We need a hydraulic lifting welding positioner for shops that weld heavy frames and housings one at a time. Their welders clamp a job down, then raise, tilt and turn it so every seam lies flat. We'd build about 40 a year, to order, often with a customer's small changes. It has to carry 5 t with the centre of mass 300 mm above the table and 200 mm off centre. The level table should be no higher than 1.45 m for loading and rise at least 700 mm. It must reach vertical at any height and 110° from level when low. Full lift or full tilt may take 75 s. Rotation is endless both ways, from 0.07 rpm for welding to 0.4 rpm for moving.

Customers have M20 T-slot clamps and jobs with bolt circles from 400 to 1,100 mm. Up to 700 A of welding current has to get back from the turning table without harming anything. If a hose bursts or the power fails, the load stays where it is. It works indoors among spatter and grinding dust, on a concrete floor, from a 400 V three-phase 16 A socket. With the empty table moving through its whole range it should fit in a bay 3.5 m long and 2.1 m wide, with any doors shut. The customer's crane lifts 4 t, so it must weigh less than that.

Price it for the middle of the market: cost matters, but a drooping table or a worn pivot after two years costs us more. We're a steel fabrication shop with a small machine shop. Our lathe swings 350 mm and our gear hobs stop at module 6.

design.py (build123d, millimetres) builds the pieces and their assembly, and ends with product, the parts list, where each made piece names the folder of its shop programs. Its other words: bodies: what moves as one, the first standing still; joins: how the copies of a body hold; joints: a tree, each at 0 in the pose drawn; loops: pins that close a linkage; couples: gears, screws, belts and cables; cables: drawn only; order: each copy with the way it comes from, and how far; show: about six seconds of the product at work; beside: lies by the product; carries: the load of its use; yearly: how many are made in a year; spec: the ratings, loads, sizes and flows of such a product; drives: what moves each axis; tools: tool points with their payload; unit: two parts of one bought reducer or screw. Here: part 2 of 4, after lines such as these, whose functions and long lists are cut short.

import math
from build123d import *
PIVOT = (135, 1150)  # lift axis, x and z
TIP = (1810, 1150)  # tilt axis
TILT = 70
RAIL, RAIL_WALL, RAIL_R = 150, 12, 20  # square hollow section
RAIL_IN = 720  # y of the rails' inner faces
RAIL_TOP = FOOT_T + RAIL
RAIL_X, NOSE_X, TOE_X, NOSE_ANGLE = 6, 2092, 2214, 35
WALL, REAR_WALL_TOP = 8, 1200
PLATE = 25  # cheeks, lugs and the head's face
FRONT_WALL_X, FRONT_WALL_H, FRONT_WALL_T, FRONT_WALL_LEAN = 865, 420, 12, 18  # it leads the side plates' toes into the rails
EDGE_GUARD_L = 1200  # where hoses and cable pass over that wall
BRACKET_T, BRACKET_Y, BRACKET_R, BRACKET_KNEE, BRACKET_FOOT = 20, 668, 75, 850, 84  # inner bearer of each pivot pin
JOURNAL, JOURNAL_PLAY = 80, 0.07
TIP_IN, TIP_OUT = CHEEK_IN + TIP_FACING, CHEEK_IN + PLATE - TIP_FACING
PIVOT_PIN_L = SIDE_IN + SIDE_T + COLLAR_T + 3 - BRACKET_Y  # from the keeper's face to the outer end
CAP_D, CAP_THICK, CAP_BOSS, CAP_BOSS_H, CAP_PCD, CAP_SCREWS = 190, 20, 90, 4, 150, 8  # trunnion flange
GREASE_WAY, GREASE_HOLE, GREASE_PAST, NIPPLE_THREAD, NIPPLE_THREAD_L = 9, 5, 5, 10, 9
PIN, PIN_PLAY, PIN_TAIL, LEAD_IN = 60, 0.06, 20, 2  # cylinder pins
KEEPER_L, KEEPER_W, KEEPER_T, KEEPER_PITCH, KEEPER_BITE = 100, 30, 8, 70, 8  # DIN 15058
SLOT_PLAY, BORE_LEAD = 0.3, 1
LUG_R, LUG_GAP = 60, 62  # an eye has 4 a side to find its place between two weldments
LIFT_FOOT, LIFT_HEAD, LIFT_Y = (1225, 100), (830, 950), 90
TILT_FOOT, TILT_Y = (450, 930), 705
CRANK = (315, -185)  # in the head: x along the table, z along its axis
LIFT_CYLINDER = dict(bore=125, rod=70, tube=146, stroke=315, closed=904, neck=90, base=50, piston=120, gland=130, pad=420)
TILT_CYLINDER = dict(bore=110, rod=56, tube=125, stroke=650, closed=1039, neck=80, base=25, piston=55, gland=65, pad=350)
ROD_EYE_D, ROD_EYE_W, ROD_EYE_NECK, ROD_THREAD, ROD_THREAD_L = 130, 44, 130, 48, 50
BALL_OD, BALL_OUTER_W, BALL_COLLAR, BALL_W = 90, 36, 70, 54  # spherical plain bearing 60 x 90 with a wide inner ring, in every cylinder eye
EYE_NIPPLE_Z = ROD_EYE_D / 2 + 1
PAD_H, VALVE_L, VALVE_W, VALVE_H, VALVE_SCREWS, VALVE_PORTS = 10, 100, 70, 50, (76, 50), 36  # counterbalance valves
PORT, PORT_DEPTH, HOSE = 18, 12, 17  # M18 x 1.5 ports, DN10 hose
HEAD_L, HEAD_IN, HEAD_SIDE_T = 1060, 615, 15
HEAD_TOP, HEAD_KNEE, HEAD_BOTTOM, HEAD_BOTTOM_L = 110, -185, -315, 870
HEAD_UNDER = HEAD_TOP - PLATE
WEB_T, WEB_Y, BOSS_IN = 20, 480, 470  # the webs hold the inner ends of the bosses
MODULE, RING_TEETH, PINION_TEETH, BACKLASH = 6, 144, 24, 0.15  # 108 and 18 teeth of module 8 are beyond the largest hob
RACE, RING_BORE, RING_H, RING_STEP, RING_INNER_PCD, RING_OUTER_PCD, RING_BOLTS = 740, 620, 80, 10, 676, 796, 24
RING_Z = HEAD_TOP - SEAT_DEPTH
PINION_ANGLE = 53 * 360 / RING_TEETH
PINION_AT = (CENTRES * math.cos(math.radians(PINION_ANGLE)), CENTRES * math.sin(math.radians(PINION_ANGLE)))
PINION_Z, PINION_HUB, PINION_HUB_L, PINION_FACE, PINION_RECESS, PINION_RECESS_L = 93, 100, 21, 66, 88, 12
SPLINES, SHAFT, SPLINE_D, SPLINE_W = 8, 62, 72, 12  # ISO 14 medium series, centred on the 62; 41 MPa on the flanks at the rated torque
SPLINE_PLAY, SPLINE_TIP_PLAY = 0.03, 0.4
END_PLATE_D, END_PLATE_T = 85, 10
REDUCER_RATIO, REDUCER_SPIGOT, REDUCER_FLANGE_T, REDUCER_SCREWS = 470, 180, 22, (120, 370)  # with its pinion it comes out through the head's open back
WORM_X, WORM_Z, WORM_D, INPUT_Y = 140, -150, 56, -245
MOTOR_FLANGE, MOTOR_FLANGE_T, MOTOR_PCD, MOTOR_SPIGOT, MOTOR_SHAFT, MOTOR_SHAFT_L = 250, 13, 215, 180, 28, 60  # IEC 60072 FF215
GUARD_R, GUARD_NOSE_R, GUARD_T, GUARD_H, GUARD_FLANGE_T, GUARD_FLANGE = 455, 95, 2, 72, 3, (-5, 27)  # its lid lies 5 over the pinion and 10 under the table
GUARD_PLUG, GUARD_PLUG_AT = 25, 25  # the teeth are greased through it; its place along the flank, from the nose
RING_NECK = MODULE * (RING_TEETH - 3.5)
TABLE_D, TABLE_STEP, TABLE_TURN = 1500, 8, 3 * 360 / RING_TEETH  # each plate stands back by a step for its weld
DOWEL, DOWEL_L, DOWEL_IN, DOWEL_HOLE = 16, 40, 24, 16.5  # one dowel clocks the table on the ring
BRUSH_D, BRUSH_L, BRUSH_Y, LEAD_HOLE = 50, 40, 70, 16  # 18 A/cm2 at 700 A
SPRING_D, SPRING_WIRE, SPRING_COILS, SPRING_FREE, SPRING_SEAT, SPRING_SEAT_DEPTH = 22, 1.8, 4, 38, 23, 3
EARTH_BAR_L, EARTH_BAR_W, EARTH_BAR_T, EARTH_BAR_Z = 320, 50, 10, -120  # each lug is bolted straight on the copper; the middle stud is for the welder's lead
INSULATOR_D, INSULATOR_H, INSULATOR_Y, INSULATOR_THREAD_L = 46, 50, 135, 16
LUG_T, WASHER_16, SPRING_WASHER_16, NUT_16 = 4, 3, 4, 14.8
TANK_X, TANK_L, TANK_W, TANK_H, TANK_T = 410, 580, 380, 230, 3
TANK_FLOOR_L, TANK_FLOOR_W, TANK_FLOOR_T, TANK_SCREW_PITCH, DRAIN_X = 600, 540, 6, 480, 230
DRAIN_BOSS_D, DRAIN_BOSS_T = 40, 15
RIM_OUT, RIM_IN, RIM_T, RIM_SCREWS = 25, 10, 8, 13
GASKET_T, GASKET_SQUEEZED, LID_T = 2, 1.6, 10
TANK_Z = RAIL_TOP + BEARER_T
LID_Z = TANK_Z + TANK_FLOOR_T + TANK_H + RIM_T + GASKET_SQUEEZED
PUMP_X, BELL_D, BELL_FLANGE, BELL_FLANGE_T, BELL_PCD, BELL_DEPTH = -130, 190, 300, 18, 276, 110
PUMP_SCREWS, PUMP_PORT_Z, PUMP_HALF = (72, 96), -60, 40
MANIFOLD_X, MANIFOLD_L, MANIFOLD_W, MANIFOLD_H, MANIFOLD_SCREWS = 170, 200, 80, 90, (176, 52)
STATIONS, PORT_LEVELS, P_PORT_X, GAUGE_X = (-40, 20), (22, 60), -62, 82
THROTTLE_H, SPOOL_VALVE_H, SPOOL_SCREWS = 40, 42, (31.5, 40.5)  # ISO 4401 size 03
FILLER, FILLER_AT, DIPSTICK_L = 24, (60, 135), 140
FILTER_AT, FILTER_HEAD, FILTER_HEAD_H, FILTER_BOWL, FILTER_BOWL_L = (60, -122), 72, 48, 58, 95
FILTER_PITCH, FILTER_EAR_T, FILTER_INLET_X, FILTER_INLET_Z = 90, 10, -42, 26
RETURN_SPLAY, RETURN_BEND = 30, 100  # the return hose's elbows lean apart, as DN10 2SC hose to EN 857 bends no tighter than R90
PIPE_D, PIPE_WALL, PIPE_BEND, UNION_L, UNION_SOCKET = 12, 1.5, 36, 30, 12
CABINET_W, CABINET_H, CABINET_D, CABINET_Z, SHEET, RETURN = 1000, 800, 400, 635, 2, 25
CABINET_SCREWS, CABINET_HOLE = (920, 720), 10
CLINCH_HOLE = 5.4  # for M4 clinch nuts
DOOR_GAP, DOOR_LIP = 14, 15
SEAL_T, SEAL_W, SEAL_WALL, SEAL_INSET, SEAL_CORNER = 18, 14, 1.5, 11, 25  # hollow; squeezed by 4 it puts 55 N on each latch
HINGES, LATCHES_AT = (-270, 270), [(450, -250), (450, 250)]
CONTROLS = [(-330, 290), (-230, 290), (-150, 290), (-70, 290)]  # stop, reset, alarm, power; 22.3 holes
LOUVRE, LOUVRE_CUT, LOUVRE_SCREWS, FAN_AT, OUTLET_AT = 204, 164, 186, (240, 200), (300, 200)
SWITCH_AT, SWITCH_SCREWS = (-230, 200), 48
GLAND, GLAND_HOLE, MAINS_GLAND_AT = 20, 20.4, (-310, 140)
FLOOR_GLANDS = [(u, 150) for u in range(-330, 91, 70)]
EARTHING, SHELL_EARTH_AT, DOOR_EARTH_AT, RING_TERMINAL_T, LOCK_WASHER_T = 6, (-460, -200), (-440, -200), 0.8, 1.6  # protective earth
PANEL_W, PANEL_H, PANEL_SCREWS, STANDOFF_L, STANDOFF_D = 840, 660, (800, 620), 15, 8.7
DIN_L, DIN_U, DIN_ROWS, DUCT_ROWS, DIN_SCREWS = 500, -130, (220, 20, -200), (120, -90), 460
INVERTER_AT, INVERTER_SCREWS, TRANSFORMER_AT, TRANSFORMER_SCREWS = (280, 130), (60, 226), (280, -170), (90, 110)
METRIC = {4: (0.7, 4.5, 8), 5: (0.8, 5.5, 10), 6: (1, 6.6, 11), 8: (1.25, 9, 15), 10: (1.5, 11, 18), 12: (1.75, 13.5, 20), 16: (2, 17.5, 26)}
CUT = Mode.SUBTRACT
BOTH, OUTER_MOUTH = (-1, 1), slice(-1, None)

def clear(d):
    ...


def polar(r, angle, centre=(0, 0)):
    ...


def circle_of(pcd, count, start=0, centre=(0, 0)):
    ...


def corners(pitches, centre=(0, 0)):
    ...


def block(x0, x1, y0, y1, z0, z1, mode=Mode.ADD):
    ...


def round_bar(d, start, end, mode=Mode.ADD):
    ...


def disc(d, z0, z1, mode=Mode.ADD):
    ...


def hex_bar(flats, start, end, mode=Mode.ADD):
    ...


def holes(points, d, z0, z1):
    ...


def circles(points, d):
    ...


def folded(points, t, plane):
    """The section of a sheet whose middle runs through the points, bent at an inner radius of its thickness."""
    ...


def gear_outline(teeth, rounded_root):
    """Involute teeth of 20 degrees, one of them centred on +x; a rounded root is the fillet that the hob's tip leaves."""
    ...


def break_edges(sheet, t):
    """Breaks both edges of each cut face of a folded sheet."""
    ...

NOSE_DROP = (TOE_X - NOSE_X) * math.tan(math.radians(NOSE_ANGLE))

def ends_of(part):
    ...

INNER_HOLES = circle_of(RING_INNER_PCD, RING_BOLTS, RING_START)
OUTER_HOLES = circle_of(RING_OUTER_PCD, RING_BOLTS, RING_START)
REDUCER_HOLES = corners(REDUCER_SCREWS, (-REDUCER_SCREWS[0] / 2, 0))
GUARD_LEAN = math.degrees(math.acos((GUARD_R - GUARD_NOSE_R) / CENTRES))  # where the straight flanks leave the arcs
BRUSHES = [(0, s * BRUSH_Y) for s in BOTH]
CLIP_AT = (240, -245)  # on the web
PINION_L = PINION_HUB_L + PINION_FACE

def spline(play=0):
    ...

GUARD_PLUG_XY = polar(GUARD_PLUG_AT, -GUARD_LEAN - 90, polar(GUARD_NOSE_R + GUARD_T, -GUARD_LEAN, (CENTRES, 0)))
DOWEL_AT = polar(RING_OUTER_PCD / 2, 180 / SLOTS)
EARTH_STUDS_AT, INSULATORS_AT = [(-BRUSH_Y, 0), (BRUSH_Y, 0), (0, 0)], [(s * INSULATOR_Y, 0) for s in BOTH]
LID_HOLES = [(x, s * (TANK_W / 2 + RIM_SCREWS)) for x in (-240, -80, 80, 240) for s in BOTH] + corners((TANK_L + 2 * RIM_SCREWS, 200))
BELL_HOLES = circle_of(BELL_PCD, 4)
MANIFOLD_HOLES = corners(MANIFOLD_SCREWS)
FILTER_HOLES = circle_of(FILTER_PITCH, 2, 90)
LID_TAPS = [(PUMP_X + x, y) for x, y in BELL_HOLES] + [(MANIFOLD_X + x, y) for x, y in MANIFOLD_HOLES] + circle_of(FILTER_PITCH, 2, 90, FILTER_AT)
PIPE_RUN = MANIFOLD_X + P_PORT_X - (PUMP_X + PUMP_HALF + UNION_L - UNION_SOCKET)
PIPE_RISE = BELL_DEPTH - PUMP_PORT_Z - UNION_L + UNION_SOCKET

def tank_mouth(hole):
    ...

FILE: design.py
def make_tank_rim():
    with BuildPart() as rim:
        extrude(tank_mouth(8), RIM_T)
    return rim.part


def make_tank_gasket():
    with BuildPart() as gasket:
        extrude(tank_mouth(clear(8)), GASKET_T)
    return gasket.part


def make_tank_lid():
    with BuildPart() as lid:
        with BuildSketch():
            RectangleRounded(TANK_L + 2 * RIM_OUT, TANK_W + 2 * RIM_OUT, 15)
            circles(LID_HOLES, 10)
            circles([(PUMP_X, 0)], BELL_D + 1)
            circles(LID_TAPS, 8)
            circles([(MANIFOLD_X + P_PORT_X, 0)], 36)
            circles([FILTER_AT], FILTER_BOWL + 2)
            circles([FILLER_AT], FILLER)
        extrude(amount=LID_T)
    return lid.part


def make_pressure_pipe():
    with BuildPart() as pipe:
        with BuildLine(Plane.XZ):
            FilletPolyline((0, 0), (PIPE_RUN, 0), (PIPE_RUN, PIPE_RISE), radius=PIPE_BEND)
        with BuildSketch(Plane.YZ):
            Circle(PIPE_D / 2)
            Circle(PIPE_D / 2 - PIPE_WALL, mode=CUT)
        sweep()
    return pipe.part


# ================================================================ cabinet: x across, y up, z from the back to the door
LEAF_HOLES = [(21, 10), (21, 32)]
HINGE_HOLES = [(v - down, CABINET_D + 1 - back) for v in HINGES for back, down in LEAF_HOLES]
PANEL_NUTS = ([(DIN_U + s * DIN_SCREWS / 2, v) for v in DIN_ROWS + DUCT_ROWS for s in BOTH]
              + corners(INVERTER_SCREWS, INVERTER_AT) + corners(TRANSFORMER_SCREWS, TRANSFORMER_AT))
SWITCH_SIDE_NUTS = corners((LOUVRE_SCREWS, LOUVRE_SCREWS), FAN_AT) + HINGE_HOLES
SWITCH_SIDE_HOLES = [(SWITCH_AT, 12), *[(p, clear(4)) for p in corners((SWITCH_SCREWS, SWITCH_SCREWS), SWITCH_AT)], *[(p, CLINCH_HOLE) for p in SWITCH_SIDE_NUTS]]
DOOR_HOLES = [(p, 22.3) for p in CONTROLS + LATCHES_AT] + [(DOOR_EARTH_AT, EARTHING)]
SHELL_HALF = [((CABINET_W - SHEET) / 2, SHEET / 2), ((CABINET_W - SHEET) / 2, CABINET_D - SHEET / 2), (CABINET_W / 2 - RETURN, CABINET_D - SHEET / 2)]
SHELL_PATH = [(-x, z) for x, z in SHELL_HALF[::-1]] + SHELL_HALF
END_PATH = [(SHEET, SHEET / 2), (CABINET_D - SHEET / 2, SHEET / 2), (CABINET_D - SHEET / 2, RETURN)]
DOOR_PATHS = [[(-(w - SHEET) / 2, DOOR_LIP), (-(w - SHEET) / 2, SHEET / 2), ((w - SHEET) / 2, SHEET / 2), ((w - SHEET) / 2, DOOR_LIP)] for w in (CABINET_W, CABINET_H)]
OUTLET_NUTS = corners((LOUVRE_SCREWS, LOUVRE_SCREWS), OUTLET_AT)


def make_cabinet_shell():
    x = (CABINET_W - SHEET) / 2
    with BuildPart() as shell:
        extrude(folded(SHELL_PATH, SHEET, Plane.XZ), CABINET_H / 2, both=True)
        break_edges(shell, SHEET)
        holes(corners(CABINET_SCREWS), CABINET_HOLE, 0, SHEET)
        holes(corners(PANEL_SCREWS), STANDOFF_D, 0, SHEET)
        holes([SHELL_EARTH_AT], EARTHING, 0, SHEET)
        with BuildSketch(Plane.YZ.offset(-x)):
            with Locations(FAN_AT):
                Rectangle(LOUVRE_CUT, LOUVRE_CUT)
            for point, d in SWITCH_SIDE_HOLES:
                with Locations(point):
                    Circle(d / 2)
        extrude(amount=SHEET, both=True, mode=CUT)
        round_bar(GLAND_HOLE, (x - SHEET, *MAINS_GLAND_AT), (x + SHEET, *MAINS_GLAND_AT), CUT)
    return shell.part


LID_HALF, LID_LIP_HALF = CABINET_W / 2 - SHEET, CABINET_W / 2 - RETURN - 0.5


def cabinet_end():
    """Roof or floor: x across, y from the back, the lip rising along z."""
    with BuildPart() as end:
        extrude(folded(END_PATH, SHEET, Plane.YZ), LID_HALF, both=True)
        for x in (LID_LIP_HALF, -LID_HALF):
            block(x, x + LID_HALF - LID_LIP_HALF, CABINET_D - 2 * SHEET, CABINET_D, 0, RETURN, CUT)
        chamfer(end.edges().filter_by(Axis.Z).group_by(Axis.Y)[0], SHEET)
    return end.part


def make_cabinet_roof():
    with BuildPart() as roof:
        add(cabinet_end())
    return roof.part


def make_cabinet_floor():
    with BuildPart() as floor:
        add(cabinet_end())
        holes(FLOOR_GLANDS, GLAND_HOLE, 0, SHEET)
        holes(OUTLET_NUTS, CLINCH_HOLE, 0, SHEET)
        with Locations(OUTLET_AT):
            Box(LOUVRE_CUT, LOUVRE_CUT, 2 * SHEET, mode=CUT)
    return floor.part


def make_cabinet_door():
    """A tray: its face lies on z = 0, the lips rise toward the cabinet; the corners are left open."""
    with BuildPart() as door:
        extrude(folded(DOOR_PATHS[0], SHEET, Plane.XZ), CABINET_H / 2 - 2 * SHEET, both=True)
        extrude(folded(DOOR_PATHS[1], SHEET, Plane.YZ), CABINET_W / 2 - 2 * SHEET, both=True)
        break_edges(door, SHEET)
        for (u, v), d in DOOR_HOLES:
            holes([(u, -v)], d, 0, SHEET)
    return door.part


def make_mounting_panel():
    with BuildPart() as panel:
        with BuildSketch():
            RectangleRounded(PANEL_W, PANEL_H, 5)
            circles(corners(PANEL_SCREWS), 7)
            circles(PANEL_NUTS, CLINCH_HOLE)
        extrude(amount=SHEET)
    return panel.part


# ================================================================ bought: fasteners
def cap_screw(d, length):
    head = {4: 7, 5: 8.5, 6: 10, 8: 13, 10: 16, 12: 18, 16: 24}[d]
    with BuildPart() as screw:
        disc(head, 0, d)
        disc(d, -length, 0)
        chamfer(ends_of(screw), 0.6)
        hex_bar({4: 3, 5: 4, 6: 5, 8: 6, 10: 8, 12: 10, 16: 14}[d], (0, 0, 0.45 * d), (0, 0, d), CUT)
    return screw.part


def hex_screw(d, length):
    flats, high = {12: (18, 7.5), 16: (24, 10)}[d]
    with BuildPart() as screw:
        disc(d, -length, 0)
        chamfer(ends_of(screw)[0], 0.6)
        hex_bar(flats, (0, 0, 0), (0, 0, high))
    return screw.part


def button_screw(d, length):
    head, high, key = {4: (7.6, 2.2, 2.5), 6: (10.5, 3.3, 4), 8: (14, 4.4, 5)}[d]
    with BuildPart() as screw:
        with BuildSketch(Plane.XZ):
            Polygon((0, -length), (d / 2 - 0.5, -length), (d / 2, 0.5 - length), (d / 2, 0), (head / 2, 0), (head / 2, 0.15 * high), (0.42 * head, 0.55 * high), (0.25 * head, high), (0, high), align=None)
        revolve(axis=Axis.Z)
        hex_bar(key, (0, 0, 0.3 * high), (0, 0, high), CUT)
    return screw.part


def make_end_plate_screw():
    with BuildPart() as screw:
        with BuildSketch(Plane.XZ):
            Polygon((0, -30), (4.8, -30), (6, -28.8), (6, -7.44), (13.44, 0), (0, 0), align=None)
        revolve(axis=Axis.Z)
        hex_bar(8, (0, 0, -4), (0, 0, 0), CUT)
    return screw.part


def nut(d, flats, high):
    with BuildPart() as body:
        hex_bar(flats, (0, 0, 0), (0, 0, high))
        disc(d, 0, high, CUT)
    return body.part


def sleeve(outer, inner, high):
    with BuildPart() as body:
        disc(outer, 0, high)
        disc(inner, 0, high, CUT)
    return body.part


def make_dowel():
    with BuildPart() as dowel:
        disc(DOWEL, 0, DOWEL_L)
        chamfer(ends_of(dowel), DOWEL / 10)
    return dowel.part


def make_grease_nipple():
    with BuildPart() as nipple:
        with BuildSketch(Plane.XZ):
            Polygon((1.25, -5.5), (4.4, -5.5), (5, -4.9), (5, 1), (3, 3), (2.45, 4.4), (2.45, 5.8), (3.25, 6.8), (3.25, 7.9), (1.6, 10.5), (0, 10.5), (0, 3), (1.25, 3), align=None)
        revolve(axis=Axis.Z)
        hex_bar(11, (0, 0, 0), (0, 0, 3))
    return nipple.part


def make_guard_plug():
    r = GUARD_PLUG / 2 - 0.05
    with BuildPart() as plug:
        with BuildSketch(Plane.XZ):
            Polygon((0, 0), (r - 1.3, 0), (r - 1.3, -9.5), (r - 0.5, -9.5), (r + 0.5, -3), (r, -GUARD_T), (r, 0), (15, 0), (15, 1.2), (0, 1.5), align=None)
        revolve(axis=Axis.Z)
        with Locations((0, 0, -5.5)):
            with PolarLocations(r, 6):
                Box(6, 2.3, 9, mode=CUT)  # slots between the fingers
    return plug.part


def make_edge_guard():
    with BuildPart() as guard:
        block(-EDGE_GUARD_L / 2, EDGE_GUARD_L / 2, -15, 4, -3, FRONT_WALL_T + 3)
        fillet(guard.edges().filter_by(Axis.X).group_by(Axis.Y)[-1], 4)
        block(-EDGE_GUARD_L / 2, EDGE_GUARD_L / 2, -15, 0, 0, FRONT_WALL_T, CUT)
    return guard.part


def make_door_seal():
    """A hollow D-profile, its flat side on z = 0."""
    x, y = CABINET_W / 2 - SEAL_INSET, CABINET_H / 2 - SEAL_INSET
    with BuildSketch() as run:
        RectangleRounded(2 * x, 2 * y, SEAL_CORNER)
    with BuildPart() as seal:
        for wall, mode in ((0, Mode.ADD), (SEAL_WALL, CUT)):
            with BuildSketch(Plane.XZ):
                with Locations((x, SEAL_T - SEAL_W / 2)):
                    Circle(SEAL_W / 2 - wall)
                    Rectangle(SEAL_W - 2 * wall, SEAL_T - SEAL_W / 2 - wall, align=(Align.CENTER, Align.MAX))
            sweep(path=run.wire(), mode=mode)
        for u, v in corners((2 * x, y)):
            round_bar(3, (u, v, SEAL_T / 3), (u - math.copysign(SEAL_W, u), v, SEAL_T / 3), CUT)  # vents
    return seal.part


def make_stand_off_insulator():
    with BuildPart() as insulator:
        disc(INSULATOR_D - 6, 0, INSULATOR_H)
        chamfer(ends_of(insulator), 2)
        hex_bar(INSULATOR_D, (0, 0, 0.3 * INSULATOR_H), (0, 0, 0.7 * INSULATOR_H))
        for z in (0, INSULATOR_H - INSULATOR_THREAD_L):
            disc(10, z, z + INSULATOR_THREAD_L, CUT)
    return insulator.part


def make_clinch_nut():
    with BuildPart() as body:
        disc(7.9, 0, 2)
        disc(CLINCH_HOLE, -0.9, 0)
        disc(4, -0.9, 2, CUT)
    return body.part


def make_cable_clip():
    with BuildPart() as clip:
        round_bar(19, (22, -7.5, 9.5), (22, 7.5, 9.5))
        block(-8, 22, -7.5, 7.5, 0, 2)
        round_bar(13.2, (22, -7.5, 9.5), (22, 7.5, 9.5), CUT)
        disc(6.4, 0, 2, CUT)
    return clip.part


# ================================================================ bought: cylinders, valves and fittings
def barrel_front(c):
    return c["neck"] + c["base"] + c["piston"] + c["stroke"] + c["gland"]


def cylinder_eye(neck):
    """An eye round the y axis with its neck toward +x and its nipple's seat toward +z."""
    round_bar(ROD_EYE_D, (0, -ROD_EYE_W / 2, 0), (0, ROD_EYE_W / 2, 0))
    block(0, neck, -ROD_EYE_W / 2, ROD_EYE_W / 2, -42, 42)
    disc(16, 0, EYE_NIPPLE_Z)
    for s in BOTH:
        round_bar(BALL_OD, (0, s * BALL_OUTER_W / 2, 0), (0, s * ROD_EYE_W, 0), CUT)
    round_bar(BALL_COLLAR, (0, -BALL_W / 2, 0), (0, BALL_W / 2, 0))  # the bearing's rings are drawn as one with the eye
    round_bar(PIN, (0, -BALL_W, 0), (0, BALL_W, 0), CUT)
    disc(NIPPLE_THREAD, EYE_NIPPLE_Z - NIPPLE_THREAD_L, EYE_NIPPLE_Z, CUT)
    disc(GREASE_HOLE, 0, EYE_NIPPLE_Z, CUT)


def cylinder_barrel(c):
    """The rear pin lies along y, the rod leaves toward +x; the valve pad faces +z and feeds both ends through welded pipes."""
    front, top = barrel_front(c), c["tube"] / 2 + PAD_H
    ports = (c["neck"] + c["base"] + 4, front - c["gland"] - 4)
    with BuildPart() as barrel:
        round_bar(c["tube"], (c["neck"], 0, 0), (front, 0, 0))
        chamfer(barrel.edges().filter_by(GeomType.CIRCLE), 4)
        for d, mode in ((c["tube"], CUT), (c["tube"] - 3, Mode.ADD)):
            round_bar(d, (front - 22, 0, 0), (front - 20, 0, 0), mode)  # seam of the screwed-in gland
        cylinder_eye(c["neck"])
        block(c["pad"] - VALVE_L / 2, c["pad"] + VALVE_L / 2, -VALVE_W / 2, VALVE_W / 2, 0, top)
        round_bar(12, (ports[0], 0, top - 6.5), (ports[1], 0, top - 6.5))
        for x, s in zip(ports, BOTH):
            round_bar(26, (x, 0, 0), (x, 0, top + 2))
        for x, s in zip(ports, BOTH):
            round_bar(8, (x, 0, 0), (x, 0, top - 3), CUT)
            round_bar(7, (x, 0, top - 6.5), (c["pad"] + 15 * s, 0, top - 6.5), CUT)
            round_bar(8, (c["pad"] + 15 * s, 0, top - 10), (c["pad"] + 15 * s, 0, top), CUT)
        round_bar(c["bore"], (c["neck"] + c["base"], 0, 0), (front - c["gland"], 0, 0), CUT)
        round_bar(c["rod"] + 0.1, (front - c["gland"], 0, 0), (front, 0, 0), CUT)
        holes(corners(VALVE_SCREWS, (c["pad"], 0)), 8, top - 14, top)
    return barrel.part


def cylinder_rod(c):
    """With its piston, as it lies when closed."""
    tail, shoulder = c["neck"] + c["base"], c["closed"] - ROD_EYE_NECK
    with BuildPart() as rod:
        round_bar(c["bore"] - 0.1, (tail, 0, 0), (tail + c["piston"], 0, 0))
        round_bar(c["rod"], (tail, 0, 0), (shoulder, 0, 0))
        round_bar(ROD_THREAD, (shoulder, 0, 0), (shoulder + ROD_THREAD_L, 0, 0))
    return rod.part


def make_rod_eye():
    with BuildPart() as eye:
        round_bar(82, (ROD_EYE_D / 2 + 8, 0, 0), (ROD_EYE_NECK, 0, 0))
        cylinder_eye(ROD_EYE_D / 2 + 8)
        round_bar(ROD_THREAD, (ROD_EYE_NECK - ROD_THREAD_L - 3, 0, 0), (ROD_EYE_NECK, 0, 0), CUT)
    return eye.part


VALVE_PORTS_AT = [(0, s * VALVE_PORTS / 2) for s in BOTH]


def make_counterbalance_valve():
    with BuildPart() as valve:
        block(-VALVE_L / 2, VALVE_L / 2, -VALVE_W / 2, VALVE_W / 2, 0, VALVE_H)
        for s in BOTH:
            hex_bar(27, (s * VALVE_L / 2, 0, 26), (s * (VALVE_L / 2 + 14), 0, 26))
            round_bar(16, (s * VALVE_L / 2, 0, 26), (s * (VALVE_L / 2 + 34), 0, 26))  # setting caps of the two cartridges
            round_bar(8, (15 * s, 0, 0), (15 * s, 0, 26), CUT)
            round_bar(8, (15 * s, 0, 22), (0, s * VALVE_PORTS / 2, VALVE_H - PORT_DEPTH), CUT)
        holes(corners(VALVE_SCREWS), clear(8), 0, VALVE_H)
        holes(VALVE_PORTS_AT, PORT, VALVE_H - PORT_DEPTH - 2, VALVE_H)
    return valve.part


ELBOW_Z, ELBOW_REACH, HOSE_END_L = 26, 62, 55


def make_hose_elbow():
    with BuildPart() as elbow:
        disc(PORT, -PORT_DEPTH, 0)
        hex_bar(22, (0, 0, 0), (0, 0, 9))
        block(-9, 9, -9, 9, 9, ELBOW_Z + 9)
        round_bar(15, (0, 0, ELBOW_Z), (30, 0, ELBOW_Z))
        round_bar(23, (26, 0, ELBOW_Z), (ELBOW_REACH, 0, ELBOW_Z))  # crimped ferrule
        disc(8, -PORT_DEPTH, ELBOW_Z + 4, CUT)
        round_bar(8, (0, 0, ELBOW_Z), (ELBOW_REACH, 0, ELBOW_Z), CUT)
    return elbow.part


def make_hose_end():
    with BuildPart() as end:
        disc(PORT, -PORT_DEPTH, 20)
        hex_bar(22, (0, 0, 0), (0, 0, 12))
        disc(23, 19, HOSE_END_L)
        disc(8, -PORT_DEPTH, HOSE_END_L, CUT)
    return end.part


def make_pipe_union():
    with BuildPart() as union:
        disc(PORT, -PORT_DEPTH, UNION_L - 14)
        hex_bar(22, (0, 0, 0), (0, 0, 10))
        hex_bar(22, (0, 0, UNION_L - 14), (0, 0, UNION_L))
        disc(9, -PORT_DEPTH, UNION_L, CUT)
        disc(PIPE_D, UNION_L - UNION_SOCKET, UNION_L, CUT)
    return union.part


def make_drain_plug():
    with BuildPart() as plug:
        disc(23, 0, 4)
        disc(PORT, -PORT_DEPTH, 0)
        hex_bar(8, (0, 0, -3), (0, 0, 4), CUT)
    return plug.part


# ================================================================ bought: rotation drive
RING_SINK, RING_THREAD_L = 18, 35
RING_GREASE = [[(s * (RING_BORE / 2 + depth), 0, RING_H / 2) for depth in (-1, NIPPLE_THREAD_L)] for s in BOTH]


def raceway(gap):
    """All that lies inside the raceway."""
    r = RACE / 2 - 0.5 + gap
    with BuildSketch(Plane.XZ) as section:
        Polygon((0, 0), (r - 0.5, 0), (r, 0.5), (r, RING_H / 2 - 12 - gap), (r + 12, RING_H / 2), (r, RING_H / 2 + 12 + gap), (r, RING_H), (0, RING_H), align=None)
    return section.sketch


def make_slewing_inner_ring():
    with BuildPart() as ring:
        revolve(raceway(0), Axis.Z)
        disc(RACE, RING_H - RING_STEP, RING_H, CUT)
        disc(RING_BORE, 0, RING_H, CUT)
        holes(INNER_HOLES, clear(16), 0, RING_H)
        holes(INNER_HOLES, METRIC[16][2], RING_H - RING_STEP - RING_SINK, RING_H)
        for start, end in RING_GREASE:
            round_bar(NIPPLE_THREAD, start, end, CUT)
            round_bar(16, start, (math.copysign(RING_BORE / 2, end[0]), 0, RING_H / 2), CUT)  # spot face
            round_bar(GREASE_HOLE, start, (math.copysign(RACE, end[0]), 0, RING_H / 2), CUT)
    return ring.part


def make_slewing_gear_ring():
    with BuildPart() as ring:
        extrude(Pos(0, 0, RING_STEP) * gear_outline(RING_TEETH, False), RING_H - 2 * RING_STEP, dir=(0, 0, 1))
        disc(RING_NECK, RING_H - RING_STEP, RING_H)
        revolve(raceway(0.05), Axis.Z, mode=CUT)
        holes(OUTER_HOLES, 16, RING_H - RING_THREAD_L, RING_H)
        holes([DOWEL_AT], DOWEL, RING_H - DOWEL_IN, RING_H)
    return ring.part


MOTOR_HOLES = circle_of(MOTOR_PCD, 4, 45)
WHEEL_D, SHAFT_SHOULDER = 2 * WORM_X - WORM_D - 1, PINION_Z - HEAD_UNDER
SHAFT_END = SHAFT_SHOULDER + PINION_L - PINION_RECESS_L - 0.5


def on_worm(y):
    return WORM_X, y, WORM_Z


def make_reducer_housing():
    with BuildPart() as housing:
        block(-150, WORM_X + 80, -140, 140, -265, -35)
        fillet(housing.edges().filter_by(Axis.Z), 30)
        disc(200, -280, 0)
        with BuildSketch():
            with Locations((-10, 0)):
                RectangleRounded(280, 420, 25)
            circles(REDUCER_HOLES, clear(16))
        extrude(amount=-REDUCER_FLANGE_T)
        disc(REDUCER_SPIGOT, 0, 5)
        chamfer(ends_of(housing)[1], BORE_LEAD)
        for z in (-225, -175, -125, -75):
            block(-120, 40, -150, 150, z - 5, z + 5)  # cooling ribs
        round_bar(160, on_worm(-130), on_worm(-195))  # helical first stage
        round_bar(125, on_worm(-195), on_worm(INPUT_Y))
        round_bar(MOTOR_FLANGE, on_worm(INPUT_Y + 16), on_worm(INPUT_Y))
        round_bar(110, on_worm(130), on_worm(150))
        round_bar(MOTOR_SPIGOT + 0.05, on_worm(INPUT_Y + 5), on_worm(INPUT_Y), CUT)
        round_bar(WORM_D + 0.1, on_worm(INPUT_Y), on_worm(120.1), CUT)
        round_bar(WORM_D + 10.1, on_worm(99.9), on_worm(120.1), CUT)
        disc(WHEEL_D + 4, WORM_Z - 30.1, WORM_Z + 30.1, CUT)
        disc(85.1, -250, 5, CUT)
        for x, z in MOTOR_HOLES:
            round_bar(12, (WORM_X + x, INPUT_Y, WORM_Z + z), (WORM_X + x, INPUT_Y + 16, WORM_Z + z), CUT)
    return housing.part


def make_reducer_output():
    with BuildPart() as shaft:
        disc(SPLINE_D - SPLINE_TIP_PLAY, SHAFT_SHOULDER, SHAFT_END)
        chamfer(ends_of(shaft)[1], LEAD_IN)
        extrude(spline(SPLINE_PLAY), SHAFT_END, mode=Mode.INTERSECT)
        disc(85, -249.9, SHAFT_SHOULDER)
        disc(WHEEL_D, WORM_Z - 30, WORM_Z + 30)
        disc(12, SHAFT_END - 28, SHAFT_END, CUT)
    return shaft.part


def keyed_bore(depth):
    """For a motor shaft that comes up the z axis from its flange at z = 0."""
    disc(MOTOR_SHAFT + 0.02, 0, depth, CUT)
    block(-4, 4, 0, 17.3, 0, depth, CUT)


def make_reducer_input():
    """In the motor's frame."""
    with BuildPart() as worm:
        disc(WORM_D, 6, 120 - INPUT_Y)
        disc(WORM_D + 10, 100 - INPUT_Y, 120 - INPUT_Y)
        keyed_bore(MOTOR_SHAFT_L + 3)
    return worm.part


def motor_front(m):
    return -0.19 * m["fins"] - MOTOR_FLANGE_T


def motor_entry(m):
    return m["box"] / 2 + 14, (m["box_top"] + m["fins"] / 2) / 2 - 4, motor_front(m) - 0.62 * m["box"]


def blower_entries(m):
    """The mouths of the glands for the fan's lead: on the motor's terminal box, and on the fan's."""
    x, y, z = motor_entry(m)
    return (x, y, z - 32), (44, y, 45 - m["length"] - m["blower"])


def brake_disc(m, play=0, mode=Mode.ADD):
    """The friction disc on the shaft, inside the brake on the motor's rear end."""
    rear = 0.4 * m["fins"] - m["length"]
    disc(110 + 2 * play, rear - 24 - play, rear - 14 + play, mode)


def motor_housing(m):
    """The flange's face lies on z = 0, the shaft points to +z, the terminal box faces +y."""
    ac, front, side = m["fins"], motor_front(m), m["box"] / 2
    x, y, z = motor_entry(m)
    with BuildPart() as housing:
        with BuildSketch(Plane.XY.offset(front)):
            Circle(0.44 * ac)
            with PolarLocations(0.45 * ac, 36):
                Rectangle(0.095 * ac, 0.018 * ac)
        extrude(amount=0.4 * ac - m["length"] - front)
        disc(0.96 * ac, front - 0.12 * ac, front)
        disc(MOTOR_SPIGOT, front, 4)
        chamfer(ends_of(housing)[1], BORE_LEAD)
        disc(MOTOR_FLANGE, -MOTOR_FLANGE_T, 0)
        holes(MOTOR_HOLES, 15, -MOTOR_FLANGE_T, 0)
        block(-side, side, 0.4 * ac, m["box_top"] - 8, z - side, z + side)
        block(-side - 2, side + 2, m["box_top"] - 8, m["box_top"], z - side - 2, z + side + 2)
        hex_bar(24, (side, y, z), (x, y, z))  # cable gland
        if m["blower"]:
            mouth = blower_entries(m)[0]
            hex_bar(19, (side, *mouth[1:]), mouth)
            disc(0.7 * ac, 0.05 * ac - m["length"], 0.4 * ac - m["length"])  # the brake's magnet is drawn as one with the motor
            brake_disc(m, 0.1, CUT)
        disc(MOTOR_SHAFT + 0.1, -m["length"], 4, CUT)
        disc(45.1, -40.1, -19.9, CUT)  # locating bearing
    return housing.part


def motor_cowl(m):
    ac, end = m["fins"], -m["length"] - m["blower"]
    with BuildPart() as cowl:
        disc(ac, end, 0.4 * ac - m["length"])
        fillet(ends_of(cowl)[0], 0.05 * ac)
        disc(0.94 * ac, end + 3, 0, CUT)
        with BuildSketch(Plane.XY.offset(end)):
            for k in (0.36, 0.28, 0.2, 0.12):
                Circle(ac * (k + 0.02))
                Circle(ac * (k - 0.02), mode=CUT)
            with PolarLocations(0, 3):
                Rectangle(ac, 0.04 * ac, mode=CUT)
        extrude(amount=4, mode=CUT)  # air grille
        if m["blower"]:
            z = blower_entries(m)[1][2]
            round_bar(12, (0, 0, z), (0, ac, z), CUT)
    return cowl.part


def motor_blower(m):
    """The fan on the cowl's grille, and its terminal box."""
    ac, end = m["fins"], 3 - m["length"] - m["blower"]
    x, y, z = blower_entries(m)[1]
    with BuildPart() as fan:
        block(-30, 30, 0, y + 18, z - 30, z + 30)
        disc(ac, end, 0, CUT)
        hex_bar(19, (30, y, z), (x, y, z))
        round_bar(10, (0, 0, z), (0, y, z))
        disc(0.36 * ac, end, end + 80)
        with Locations((0, 0, end + 66)):
            with PolarLocations(0.3 * ac, 5):
                Box(0.28 * ac, 2, 36, rotation=(50, 0, 0))  # the blades are drawn as one with their motor
    return fan.part


def motor_shaft(m):
    ac = m["fins"]
    with BuildPart() as shaft:
        disc(MOTOR_SHAFT, 0.1 * ac - m["length"], MOTOR_SHAFT_L)
        chamfer(ends_of(shaft)[1], 1.4)
        disc(45, -40, -20)
        block(-4, 4, 0, 17, 8, 55)  # key
        if not m["blower"]:
            with Locations((0, 0, 0.2 * ac - m["length"])):
                Cylinder(0.1 * ac, 0.16 * ac)
                with PolarLocations(0.22 * ac, 7):
                    Box(0.28 * ac, 3, 0.16 * ac)  # fan
        else:
            brake_disc(m)
    return shaft.part


def make_earth_brush():
    with BuildPart() as brush:
        disc(BRUSH_D, 0, BRUSH_L)
        chamfer(ends_of(brush)[1], 1)
        disc(SPRING_D - 2 * SPRING_WIRE - 0.4, -8, 0)  # the lead's ferrule centres the spring
    return brush.part


def make_cable_lug():
    with BuildPart() as lug:
        disc(28, 0, LUG_T)
        block(0, 32, -12, 12, 0, LUG_T)
        round_bar(17, (26, 0, 8.5), (58, 0, 8.5))
        round_bar(12, (32, 0, 8.5), (58, 0, 8.5), CUT)
        disc(17, 0, LUG_T, CUT)
    return lug.part


# ================================================================ bought: power unit
def make_bell_housing():
    """Its flange lies on z = 0."""
    with BuildPart() as bell:
        with BuildSketch(Plane.XZ):
            Polygon((18.3, -BELL_DEPTH), (72, -BELL_DEPTH), (BELL_D / 2, -LID_T), (BELL_D / 2, 0), (BELL_FLANGE / 2, 0), (BELL_FLANGE / 2, BELL_FLANGE_T),
                    (MOTOR_SPIGOT / 2 + 0.03, BELL_FLANGE_T), (MOTOR_SPIGOT / 2 + 0.03, 8), (45, 16 - BELL_DEPTH), (18.3, 16 - BELL_DEPTH), align=None)
        revolve(axis=Axis.Z)
        holes(BELL_HOLES, clear(8), 0, BELL_FLANGE_T)
        holes(MOTOR_HOLES, 12, 0, BELL_FLANGE_T)
        holes(corners(PUMP_SCREWS), 8, -BELL_DEPTH, 14 - BELL_DEPTH)
    return bell.part


COUPLING_END = BELL_FLANGE_T + BELL_DEPTH - 20


def make_pump_coupling():
    """In the motor's frame."""
    with BuildPart() as coupling:
        disc(65, 20, COUPLING_END)
        keyed_bore(MOTOR_SHAFT_L)
        disc(17.02, COUPLING_END - 22, COUPLING_END, CUT)
        block(-2, 2, -10.4, 10.4, COUPLING_END - 22, COUPLING_END, CUT)
    return coupling.part


def make_gear_pump():
    """Its flange's face lies on z = 0; the outlet faces +x, the inlet +y."""
    with BuildPart() as pump:
        block(-PUMP_HALF, PUMP_HALF, -PUMP_HALF, PUMP_HALF, -100, 0)
        fillet(pump.edges().filter_by(Axis.Z), 12)
        block(-45, 45, -57, 57, -13, 0)
        disc(36.5, 0, 5)
        disc(17.1, -35, 5, CUT)
        disc(30.1, -35.1, -19.9, CUT)
        holes(corners(PUMP_SCREWS), clear(8), -13, 0)
        round_bar(PORT, (PUMP_HALF - PORT_DEPTH - 2, 0, PUMP_PORT_Z), (PUMP_HALF, 0, PUMP_PORT_Z), CUT)
        round_bar(22, (0, PUMP_HALF - 16, PUMP_PORT_Z), (0, PUMP_HALF, PUMP_PORT_Z), CUT)
        round_bar(10, (0, 0, PUMP_PORT_Z), (PUMP_HALF, 0, PUMP_PORT_Z), CUT)
        round_bar(14, (0, -7, PUMP_PORT_Z), (0, PUMP_HALF, PUMP_PORT_Z), CUT)
    return pump.part


def make_pump_shaft():
    with BuildPart() as shaft:
        disc(17, -35, 42)
        disc(30, -35, -20)  # driving gear
        block(-2, 2, 0, 10.2, 22, 40)  # key
    return shaft.part


def canister(thread, d, neck, length):
    """A strainer, return tube or breather on its threaded stem."""
    with BuildPart() as can:
        disc(thread, -PORT_DEPTH, neck)
        hex_bar(thread + 8, (0, 0, 0), (0, 0, 8))
        disc(d, neck, neck + length)
        chamfer(ends_of(can)[1], 4)
        disc(thread - 8, -PORT_DEPTH, neck + length, CUT)
    return can.part


def make_filler_breather():
    with BuildPart() as filler:
        add(canister(FILLER, 64, 20, 40))
        block(-FILLER / 2 + 2, FILLER / 2 - 2, -2.5, 2.5, -PORT_DEPTH, 0)
        disc(4, -DIPSTICK_L, -PORT_DEPTH)
    return filler.part


FILTER_INLET = [(FILTER_INLET_X + depth, 0, FILTER_INLET_Z) for depth in (0, PORT_DEPTH + 2)]

def make_return_filter():
    """Oil enters the head from -x, passes the element in the bowl and leaves downward; the element comes out under the cap."""
    with BuildPart() as body:
        with BuildSketch():
            SlotCenterToCenter(FILTER_PITCH, 24, rotation=90)
        extrude(amount=FILTER_EAR_T)
        disc(FILTER_HEAD, 0, FILTER_HEAD_H)
        disc(FILTER_BOWL, -FILTER_BOWL_L, 0)
        disc(FILTER_HEAD - 4, FILTER_HEAD_H, FILTER_HEAD_H + 10)
        chamfer(ends_of(body), 3)
        hex_bar(27, (0, 0, FILTER_HEAD_H + 10), (0, 0, FILTER_HEAD_H + 22))
        round_bar(30, (0, 0, FILTER_INLET_Z), FILTER_INLET[0])
        holes(FILTER_HOLES, clear(8), 0, FILTER_EAR_T)
        disc(FILTER_BOWL - 8, PORT_DEPTH + 2 - FILTER_BOWL_L, FILTER_HEAD_H, CUT)  # the element isn't drawn
        disc(22, -FILTER_BOWL_L, 0, CUT)
        round_bar(PORT, *FILTER_INLET, CUT)
        round_bar(12, (0, 0, FILTER_INLET_Z), FILTER_INLET[0], CUT)
    return body.part


T_PORT = [(depth - MANIFOLD_L / 2, 0, MANIFOLD_H / 2) for depth in (0, PORT_DEPTH + 2)]
HOSE_PORTS = [(x, s, z) for x in STATIONS for s in BOTH for z in PORT_LEVELS]


def make_manifold():
    half = MANIFOLD_W / 2
    with BuildPart() as manifold:
        block(-MANIFOLD_L / 2, MANIFOLD_L / 2, -half, half, 0, MANIFOLD_H)
        hex_bar(27, (MANIFOLD_L / 2, 0, 45), (MANIFOLD_L / 2 + 16, 0, 45))
        round_bar(20, (MANIFOLD_L / 2, 0, 45), (MANIFOLD_L / 2 + 45, 0, 45))  # relief cartridge
        holes(MANIFOLD_HOLES, clear(8), 0, MANIFOLD_H)
        holes([(P_PORT_X, 0)], PORT, 0, PORT_DEPTH + 2)
        holes([(GAUGE_X, 0)], 14, MANIFOLD_H - PORT_DEPTH - 2, MANIFOLD_H)
        round_bar(PORT, *T_PORT, CUT)
        for x, s, z in HOSE_PORTS:
            round_bar(PORT, (x, s * (half - PORT_DEPTH - 2), z), (x, s * half, z), CUT)
            round_bar(8, (x, 0, z), (x, s * half, z), CUT)  # A and B go right through, to the left and right cylinder
        for x in STATIONS:
            holes(corners(SPOOL_SCREWS, (x, 0)), 5, MANIFOLD_H - 12, MANIFOLD_H)
    return manifold.part


def make_throttle_plate():
    with BuildPart() as plate:
        block(-23, 23, -40, 40, 0, THROTTLE_H)
        round_bar(18, (0, -72, THROTTLE_H / 2), (0, 72, THROTTLE_H / 2))
        holes(corners(SPOOL_SCREWS), clear(5), 0, THROTTLE_H)
    return plate.part


VALVE_GLAND_Z = 66


def make_directional_valve():
    with BuildPart() as valve:
        block(-23, 23, -34, 34, 0, SPOOL_VALVE_H)
        round_bar(40, (0, -100, 22), (0, 100, 22))  # solenoids
        round_bar(26, (0, -112, 22), (0, 112, 22))
        block(-10.5, 10.5, -48, 48, 30, SPOOL_VALVE_H + 36)  # terminal box
        hex_bar(17, (0, -48, VALVE_GLAND_Z), (0, -60, VALVE_GLAND_Z))  # cable gland
        round_bar(8.2, (0, -48, VALVE_GLAND_Z), (0, -60, VALVE_GLAND_Z), CUT)
        holes(corners(SPOOL_SCREWS), clear(5), 0, SPOOL_VALVE_H)
    return valve.part


def make_pressure_gauge():
    with BuildPart() as gauge:
        disc(14, -PORT_DEPTH, 30)
        hex_bar(17, (0, 0, 0), (0, 0, 12))
        round_bar(63, (-12, 0, 54), (14, 0, 54))
        round_bar(57, (12, 0, 54), (14, 0, 54), CUT)
    return gauge.part


# ================================================================ bought: electrics
DIN_H = 7.5


def make_din_rail():
    with BuildPart() as rail:
        with BuildSketch(Plane.YZ):
            half = [(13.5, 0), (13.5, DIN_H - 1), (17.5, DIN_H - 1), (17.5, DIN_H), (12.5, DIN_H), (12.5, 1)]
            Polygon(*half, *[(-y, z) for y, z in half[::-1]], align=None)
        extrude(amount=DIN_L / 2, both=True)
        holes([(s * DIN_SCREWS / 2, 0) for s in BOTH], 5.2, 0, 1)
    return rail.part


def din_device(width, height, depth, poles):
    """Switchgear that clips on an EN 60715 rail, with a row of terminals above and below its front."""
    with BuildPart() as device:
        block(-width / 2, width / 2, -height / 2, height / 2, 4, 0.7 * depth)
        block(-width / 2, width / 2, -height / 4, height / 4, 4 + DIN_H, depth)
        block(-width / 2, width / 2, -16.9, 16.9, 0, DIN_H, CUT)
        for s in BOTH:
            block(-width / 2, width / 2, 19.5 * s - 0.6, 19.5 * s + 0.6, 0, 22, CUT)  # frees the spring catch
        block(-width / 2, width / 2, -17.5, 17.5, DIN_H - 1, DIN_H, CUT)
        holes([((k + 0.5 - poles / 2) * width / poles, s * 0.38 * height) for k in range(poles) for s in BOTH], min(0.6 * width / poles, 7), 0.7 * depth - 5, depth)
    return device.part


def make_wire_duct():
    with BuildPart() as duct:
        block(-DIN_L / 2, DIN_L / 2, -20, 20, 0, 60)
        block(-DIN_L / 2, DIN_L / 2, -18, 18, 2, 60, CUT)
        with Locations((0, 0, 40)):
            with GridLocations(25, 0, 19, 1):
                Box(10, 40, 40, mode=CUT)
        holes([(s * DIN_SCREWS / 2, 0) for s in BOTH], 5.2, 0, 2)
    return duct.part


def make_inverter():
    with BuildPart() as inverter:
        block(-45, 45, -105, 105, 0, 190)
        chamfer(inverter.edges().group_by(Axis.Z)[-1], 5)
        block(-45, 45, -120, 120, 0, 3)
        block(-30, 30, 5, 90, 190, 198)  # keypad
        block(-24, 24, 55, 82, 196, 198, CUT)
        with Locations((0, 0, 28)):
            with GridLocations(12, 0, 7, 1):
                Box(7, 210, 40, mode=CUT)  # heat sink
        holes(corners(INVERTER_SCREWS), clear(4), 0, 3)
    return inverter.part


def make_control_transformer():
    with BuildPart() as transformer:
        block(-60, 60, -63, 63, 0, 3)
        block(-60, 60, -25, 25, 3, 103)
        block(-38, 38, -45, 45, 23, 83)
        block(-40, 40, -14, 14, 103, 121)  # terminals
        holes(corners(TRANSFORMER_SCREWS), clear(4), 0, 3)
    return transformer.part


FAN_SCREWS, LOUVRE_DEPTH = (105, 105), 20


def make_filter_louvre():
    with BuildPart() as louvre:
        block(-LOUVRE / 2, LOUVRE / 2, -LOUVRE / 2, LOUVRE / 2, 0, 10)
        block(-81, 81, -81, 81, -LOUVRE_DEPTH, 0)
        with GridLocations(0, 14, 1, 11):
            block(-77, 77, -4.5, 4.5, -8, 10, CUT)
        disc(112, -LOUVRE_DEPTH, -6, CUT)
        holes(corners((LOUVRE_SCREWS, LOUVRE_SCREWS)), clear(4), 0, 10)
        holes(corners(FAN_SCREWS), 4, -LOUVRE_DEPTH, 12 - LOUVRE_DEPTH)
    return louvre.part


def make_cabinet_fan():
    with BuildPart() as fan:
        block(-60, 60, -60, 60, 0, 25)
        disc(114, 0, 25, CUT)
        disc(45, 2, 25)
        with PolarLocations(0, 4):
            block(0, 58, -2, 2, 22, 25)
        with PolarLocations(0, 7):
            block(0, 55, -6, 6, 6, 9)
        holes(corners(FAN_SCREWS), clear(4), 0, 25)
    return fan.part


def make_earthing_stud():
    with BuildPart() as stud:
        disc(EARTHING, 0, 16)
        chamfer(ends_of(stud)[1], 0.6)
    return stud.part


def make_ring_terminal():
    with BuildPart() as terminal:
        disc(12, 0, RING_TERMINAL_T)
        block(-2.5, 2.5, 0, 14, 0, RING_TERMINAL_T)
        round_bar(6.5, (0, 11, 3.25), (0, 25, 3.25))
        round_bar(4, (0, 15, 3.25), (0, 25, 3.25), CUT)
        disc(6.4, 0, RING_TERMINAL_T, CUT)
    return terminal.part


def make_switch_handle():
    with BuildPart() as handle:
        block(-32, 32, -32, 32, 0, 6)
        fillet(handle.edges().filter_by(Axis.Z), 4)
        disc(38, 6, 16)
        block(-6, 6, -22, 22, 6, 32)
        disc(8, -SHEET, 0)
        holes(corners((SWITCH_SCREWS, SWITCH_SCREWS)), clear(4), 0, 6)
    return handle.part


def make_switch_body():
    with BuildPart() as body:
        block(-29, 29, -29, 29, -50, -SHEET)
        fillet(body.edges().filter_by(Axis.Z), 2)
        holes(corners((SWITCH_SCREWS, SWITCH_SCREWS)), 4, -14, -SHEET)
    return body.part


def panel_front(head, high):
    """A button or lamp for a 22.3 hole."""
    with BuildPart() as front:
        disc(head, high - min(high - 2, 19), high)
        fillet(ends_of(front)[1], high / 5)
        disc(29.5, 0, min(high - 4, 11))
        disc(22, -13, high - 6)
    return front.part


def make_contact_block():
    with BuildPart() as contacts:
        disc(29, -14, -SHEET)
        block(-15, 15, -19, 19, -47, -14)
        disc(22, -14, 0, CUT)
        holes(corners((14, 26)), 6, -47, -43)
    return contacts.part


LATCH_GRIP = SHEET + DOOR_GAP + SHEET
CAM_L, CAM_FLAT, CAM_T, CAM_RAMP, CAM_DROP = 45, 12, 9, 12, 6


def make_latch_body():
    with BuildPart() as latch:
        disc(28, 0, 5)
        disc(22, -LATCH_GRIP + 0.1, 0)
        disc(17, -2, 5, CUT)
        disc(12.1, -LATCH_GRIP, 0, CUT)
    return latch.part


def make_latch_spindle():
    with BuildPart() as spindle:
        disc(16.8, -2, -0.5)
        disc(12, -LATCH_GRIP, -2)
        block(-4, 4, -4, 4, -LATCH_GRIP - 3.5, 4)  # squares for the cam and the cabinet key
        disc(6, -LATCH_GRIP - 4, -5, CUT)
    return spindle.part


def make_latch_cam():
    foot = -LATCH_GRIP - CAM_DROP
    with BuildPart() as cam:
        for z, out in ((-LATCH_GRIP - CAM_T, CAM_RAMP), (foot, CAM_RAMP), (-LATCH_GRIP, 0)):  # ramps on both sides and round the tip draw the door in
            with BuildSketch(Plane.XY.offset(z)):
                with Locations(((CAM_L - CAM_RAMP - CAM_FLAT / 2) / 2, 0)):
                    SlotCenterToCenter(CAM_L - CAM_RAMP - CAM_FLAT / 2, CAM_FLAT + 2 * out)
        loft(ruled=True)
        disc(20, foot, -LATCH_GRIP)
        disc(14, -LATCH_GRIP - CAM_T, -LATCH_GRIP - 4, CUT)
        block(-4.02, 4.02, -4.02, 4.02, -LATCH_GRIP - 4, -LATCH_GRIP, CUT)
    return cam.part


def make_hinge_frame_leaf():
    """On the cabinet's side: y down along the pin, z out from the side, x from the joint toward the back."""
    with BuildPart() as leaf:
        block(0, 32, 0, 42, 0, 4)
        round_bar(14, (0, 0, 7), (0, 42, 7))
        round_bar(8, (0, -30, 7), (0, 0, 7))
        holes(LEAF_HOLES, clear(4), 0, 4)
    return leaf.part


def make_hinge_door_leaf():
    with BuildPart() as leaf:
        block(-12, 0, -42, 0, 0, 4)
        round_bar(14, (0, -42, 7), (0, 0, 7))
        round_bar(8.1, (0, -32, 7), (0, 0, 7), CUT)
    return leaf.part


GLAND_H = 26


def make_cable_gland():
    with BuildPart() as gland:
        disc(23, 0, GLAND_H)
        fillet(ends_of(gland)[1], 4)
        hex_bar(24, (0, 0, 0), (0, 0, 6))
        hex_bar(24, (0, 0, 8), (0, 0, 18))
        disc(GLAND, -10, 0)
        disc(13.2, -10, GLAND_H, CUT)
    return gland.part


PENDANT_L, PENDANT_W, PENDANT_H = 320, 100, 65


def make_pendant_case():
    with BuildPart() as case:
        block(-PENDANT_L / 2, PENDANT_L / 2, -PENDANT_W / 2, PENDANT_W / 2, 0, PENDANT_H)
        fillet(case.edges(), 10)
        round_bar(24, (PENDANT_L / 2, 0, 30), (PENDANT_L / 2 + 45, 0, 30))  # cable sleeve
    return case.part


def make_pendant_keypad():
    with BuildPart() as keypad:
        block(-145, 90, -38, 38, 0, 2)
        with Locations((-85, 0, 0)):
            with GridLocations(38, 38, 3, 2):
                disc(26, 0, 9)  # up and down, tilt and level, forward and reverse
        with Locations((0, 0, 0)):
            disc(28, 0, 20)  # speed
        block(35, 75, -30, 30, 0, 6)  # speed display
    return keypad.part


def make_pendant_stop():
    with BuildPart() as stop:
        disc(40, 14, 32)
        fillet(ends_of(stop)[1], 8)
        disc(29, 0, 14)
    return stop.part


def make_foot_switch_base():
    with BuildPart() as base:
        block(-91, 91, -67, 67, 0, 8)
        block(-91, 91, 43, 67, 0, 34)
        fillet(base.edges().filter_by(Axis.Z).group_by(Axis.Y)[0], 8)
        round_bar(14, (0, 67, 16), (0, 93, 16))
    return base.part


def make_foot_switch_pedal():
    with BuildPart() as pedal:
        with BuildSketch(Plane.YZ):
            Polygon((43, 8), (43, 34), (-64, 30), (-67, 26), (-67, 16), align=None)
        extrude(amount=40, both=True)
    return pedal.part


def make_mains_plug():
    with BuildPart() as plug:
        with BuildSketch(Plane.XZ):
            Polygon((0, 0), (14, 0), (16, 25), (30, 55), (33, 110), (33, 120), (28.5, 120), (28.5, 165), (26, 165), (26, 122), (0, 122), align=None)
        revolve(axis=Axis.Z)
        with PolarLocations(15, 5):
            disc(6, 120, 160)
    return plug.part


# ================================================================ places
def frame(origin, z_dir, x_dir=None):
    return Location(Plane(origin, x_dir, z_dir))


def plates(y, t, on=Location()):
    """A plate drawn in side view, on the near and on the far side; y is its inner face."""
    return [on * Pos(0, top, 0) * Rot(90, 0, 0) for top in (-y, y + t)]


def outward(point, y, on=Location()):
    """On an axis across the machine, z pointing outward on each side."""
    return [on * frame((point[0], s * y, point[1]), (0, s, 0), (1, 0, 0)) for s in BOTH]


def pattern(places, points, z=0, flip=False):
    return [place * Pos(x, y, z) * Rot(180 * flip, 0, 0) for place in places for x, y in points]


def clevis(y):
    return plates(y - LUG_GAP / 2 - PLATE, PLATE) + plates(y + LUG_GAP / 2, PLATE)


def swung(point, angle, about=(0, 0)):
    dx, dz = point[0] - about[0], point[1] - about[1]
    return polar(math.hypot(dx, dz), math.degrees(math.atan2(dz, dx)) + angle, about)


def crank_at(tilt):
    x, z = swung(CRANK, -tilt)
    return TIP[0] + x, TIP[1] + z


def bearing(start, end):
    return math.degrees(math.atan2(end[1] - start[1], end[0] - start[0]))


def cylinders(start, end, y, roll):
    return [Pos(start[0], s * y, start[1]) * Rot(0, -bearing(start, end), 0) * Rot(roll, 0, 0) for s in BOTH]


RAILS = [Pos(RAIL_X, s * (RAIL_IN + RAIL / 2), RAIL_TOP - RAIL / 2) for s in BOTH]
ACROSS = Rot(0, 0, 90)
NOSE = (TOE_X - RAIL_X, 0, RAIL / 2 - NOSE_DROP)
LEAN = math.radians(FRONT_WALL_LEAN)
FRONT_WALL = frame((FRONT_WALL_X, 0, RAIL_TOP), (math.cos(LEAN), 0, math.sin(LEAN)), (0, 1, 0))
LUG_FACE = LUG_GAP / 2 + PLATE
PIVOT_PINS = [frame((PIVOT[0], s * BRACKET_Y, PIVOT[1]), (0, -s, 0), (0, 0, -1)) for s in BOTH]
CYLINDER_PINS = ([frame((LIFT_FOOT[0], s * (LIFT_Y + LUG_FACE), LIFT_FOOT[1]), (0, s, 0), (1, 0, 0)) for s in BOTH]
                 + [frame((LIFT_HEAD[0], s * (LIFT_Y + LUG_FACE), LIFT_HEAD[1]), (0, s, 0), (0, 0, 1)) for s in BOTH]
                 + [frame((TILT_FOOT[0], s * (TILT_Y - LUG_FACE), TILT_FOOT[1]), (0, -s, 0), (0, 0, 1)) for s in BOTH])
KEEPERS = [p * Pos(d / 2 - KEEPER_BITE + SLOT_PLAY + KEEPER_W / 2, 0, 0) for pins, d in ((PIVOT_PINS, JOURNAL), (CYLINDER_PINS, PIN)) for p in pins]
TRUNNIONS = outward(TIP, TIP_OUT)
HEAD = Pos(TIP[0], 0, TIP[1]) * Rot(0, TILT, 0)
TABLE = HEAD * Rot(0, 0, TABLE_TURN)
NIPPLES = (pattern(PIVOT_PINS, [(0, 0)], -PIVOT_PIN_L, True) + pattern(TRUNNIONS, [(0, 0)], CAP_THICK + CAP_BOSS_H)
           + [HEAD * frame((s * (RING_BORE / 2), 0, RING_Z + RING_H / 2), (-s, 0, 0), (0, 1, 0)) for s in BOTH])
REDUCER = HEAD * Pos(*PINION_AT, HEAD_UNDER)
OUTPUT = REDUCER * Rot(0, 0, PINION_ANGLE + 180 + 180 / PINION_TEETH)
PINION = OUTPUT * Pos(0, 0, SHAFT_SHOULDER)
END_PLATE = PINION * Pos(0, 0, PINION_L - PINION_RECESS_L + END_PLATE_T)
MOTOR = REDUCER * frame(on_worm(INPUT_Y), (0, 1, 0), (0, 0, -1))
GUARD = HEAD * Pos(0, 0, HEAD_TOP) * Rot(0, 0, PINION_ANGLE)
PLUG_IN_GUARD = GUARD * frame((*GUARD_PLUG_XY, GUARD_FLANGE_T + GUARD_H / 2), (*polar(1, -GUARD_LEAN), 0), (0, 0, 1))
HOLDERS = pattern([HEAD], BRUSHES, HEAD_UNDER)
END_WALLS = [HEAD * frame((x, 0, 0), (1, 0, 0), (0, 1, 0)) for x in (-HEAD_L / 2, HEAD_L / 2 - WALL)]
EARTH_BAR = END_WALLS[1] * Pos(0, EARTH_BAR_Z, -INSULATOR_H) * Rot(180, 0, 0)
CABLE_LUGS = [place * Rot(0, 0, -90) for place in pattern([EARTH_BAR], EARTH_STUDS_AT[:2], EARTH_BAR_T)]
STUD_WASHERS = pattern(CABLE_LUGS, [(0, 0)], LUG_T) + pattern([EARTH_BAR], EARTH_STUDS_AT[2:], EARTH_BAR_T)
CLIP = HEAD * frame((CLIP_AT[0], -WEB_Y, CLIP_AT[1]), (0, 1, 0), (0, 0, -1))
LIFT_BARRELS = cylinders(LIFT_FOOT, LIFT_HEAD, LIFT_Y, 0)
TILT_BARRELS = cylinders(TILT_FOOT, crank_at(TILT), TILT_Y, 180)
LIFT_LENGTH, TILT_LENGTH = math.dist(LIFT_FOOT, LIFT_HEAD), math.dist(TILT_FOOT, crank_at(TILT))
ROD_EYES = [b * Pos(length, 0, 0) * Rot(0, 0, 180) for barrels, length in ((LIFT_BARRELS, LIFT_LENGTH), (TILT_BARRELS, TILT_LENGTH)) for b in barrels]
EYE_NIPPLES = pattern(LIFT_BARRELS + TILT_BARRELS + ROD_EYES, [(0, 0)], EYE_NIPPLE_Z)
VALVES = [b * Pos(c["pad"], 0, c["tube"] / 2 + PAD_H) for barrels, c in ((LIFT_BARRELS, LIFT_CYLINDER), (TILT_BARRELS, TILT_CYLINDER)) for b in barrels]
ELBOWS = pattern(VALVES, VALVE_PORTS_AT, VALVE_H)
TANK = Pos(TANK_X, 0, TANK_Z)
DRAIN = TANK * Pos(DRAIN_X, 0, -DRAIN_BOSS_T)
RIM = TANK * Pos(0, 0, TANK_FLOOR_T + TANK_H)
LID = Pos(TANK_X, 0, LID_Z + LID_T)
BELL = LID * Pos(PUMP_X, 0, 0)
PUMP = BELL * Pos(0, 0, -BELL_DEPTH)
PUMP_DRIVE = BELL * frame((0, 0, BELL_FLANGE_T), (0, 0, -1), (-1, 0, 0))
MANIFOLD = LID * Pos(MANIFOLD_X, 0, 0)
STACKS = [MANIFOLD * Pos(x, 0, MANIFOLD_H) for x in STATIONS]
HOSE_ENDS = [MANIFOLD * frame((x, s * MANIFOLD_W / 2, z), (0, s, 0), (1, 0, 0)) for x, s, z in HOSE_PORTS]
FILTER = LID * Pos(*FILTER_AT, 0)
RETURN_TUBE = FILTER * Pos(0, 0, -FILTER_BOWL_L) * Rot(180, 0, 0)
RETURN_ELBOWS = [place * frame(port[0], (-1, 0, 0), (0, *polar(1, 90 + s * RETURN_SPLAY))) for s, place, port in zip(BOTH, (MANIFOLD, FILTER), (T_PORT, FILTER_INLET))]
UNIONS = [PUMP * frame((PUMP_HALF, 0, PUMP_PORT_Z), (1, 0, 0), (0, 1, 0)), MANIFOLD * Pos(P_PORT_X, 0, 0) * Rot(180, 0, 0)]
CABINET = frame((0, 0, CABINET_Z), (-1, 0, 0), (0, -1, 0))
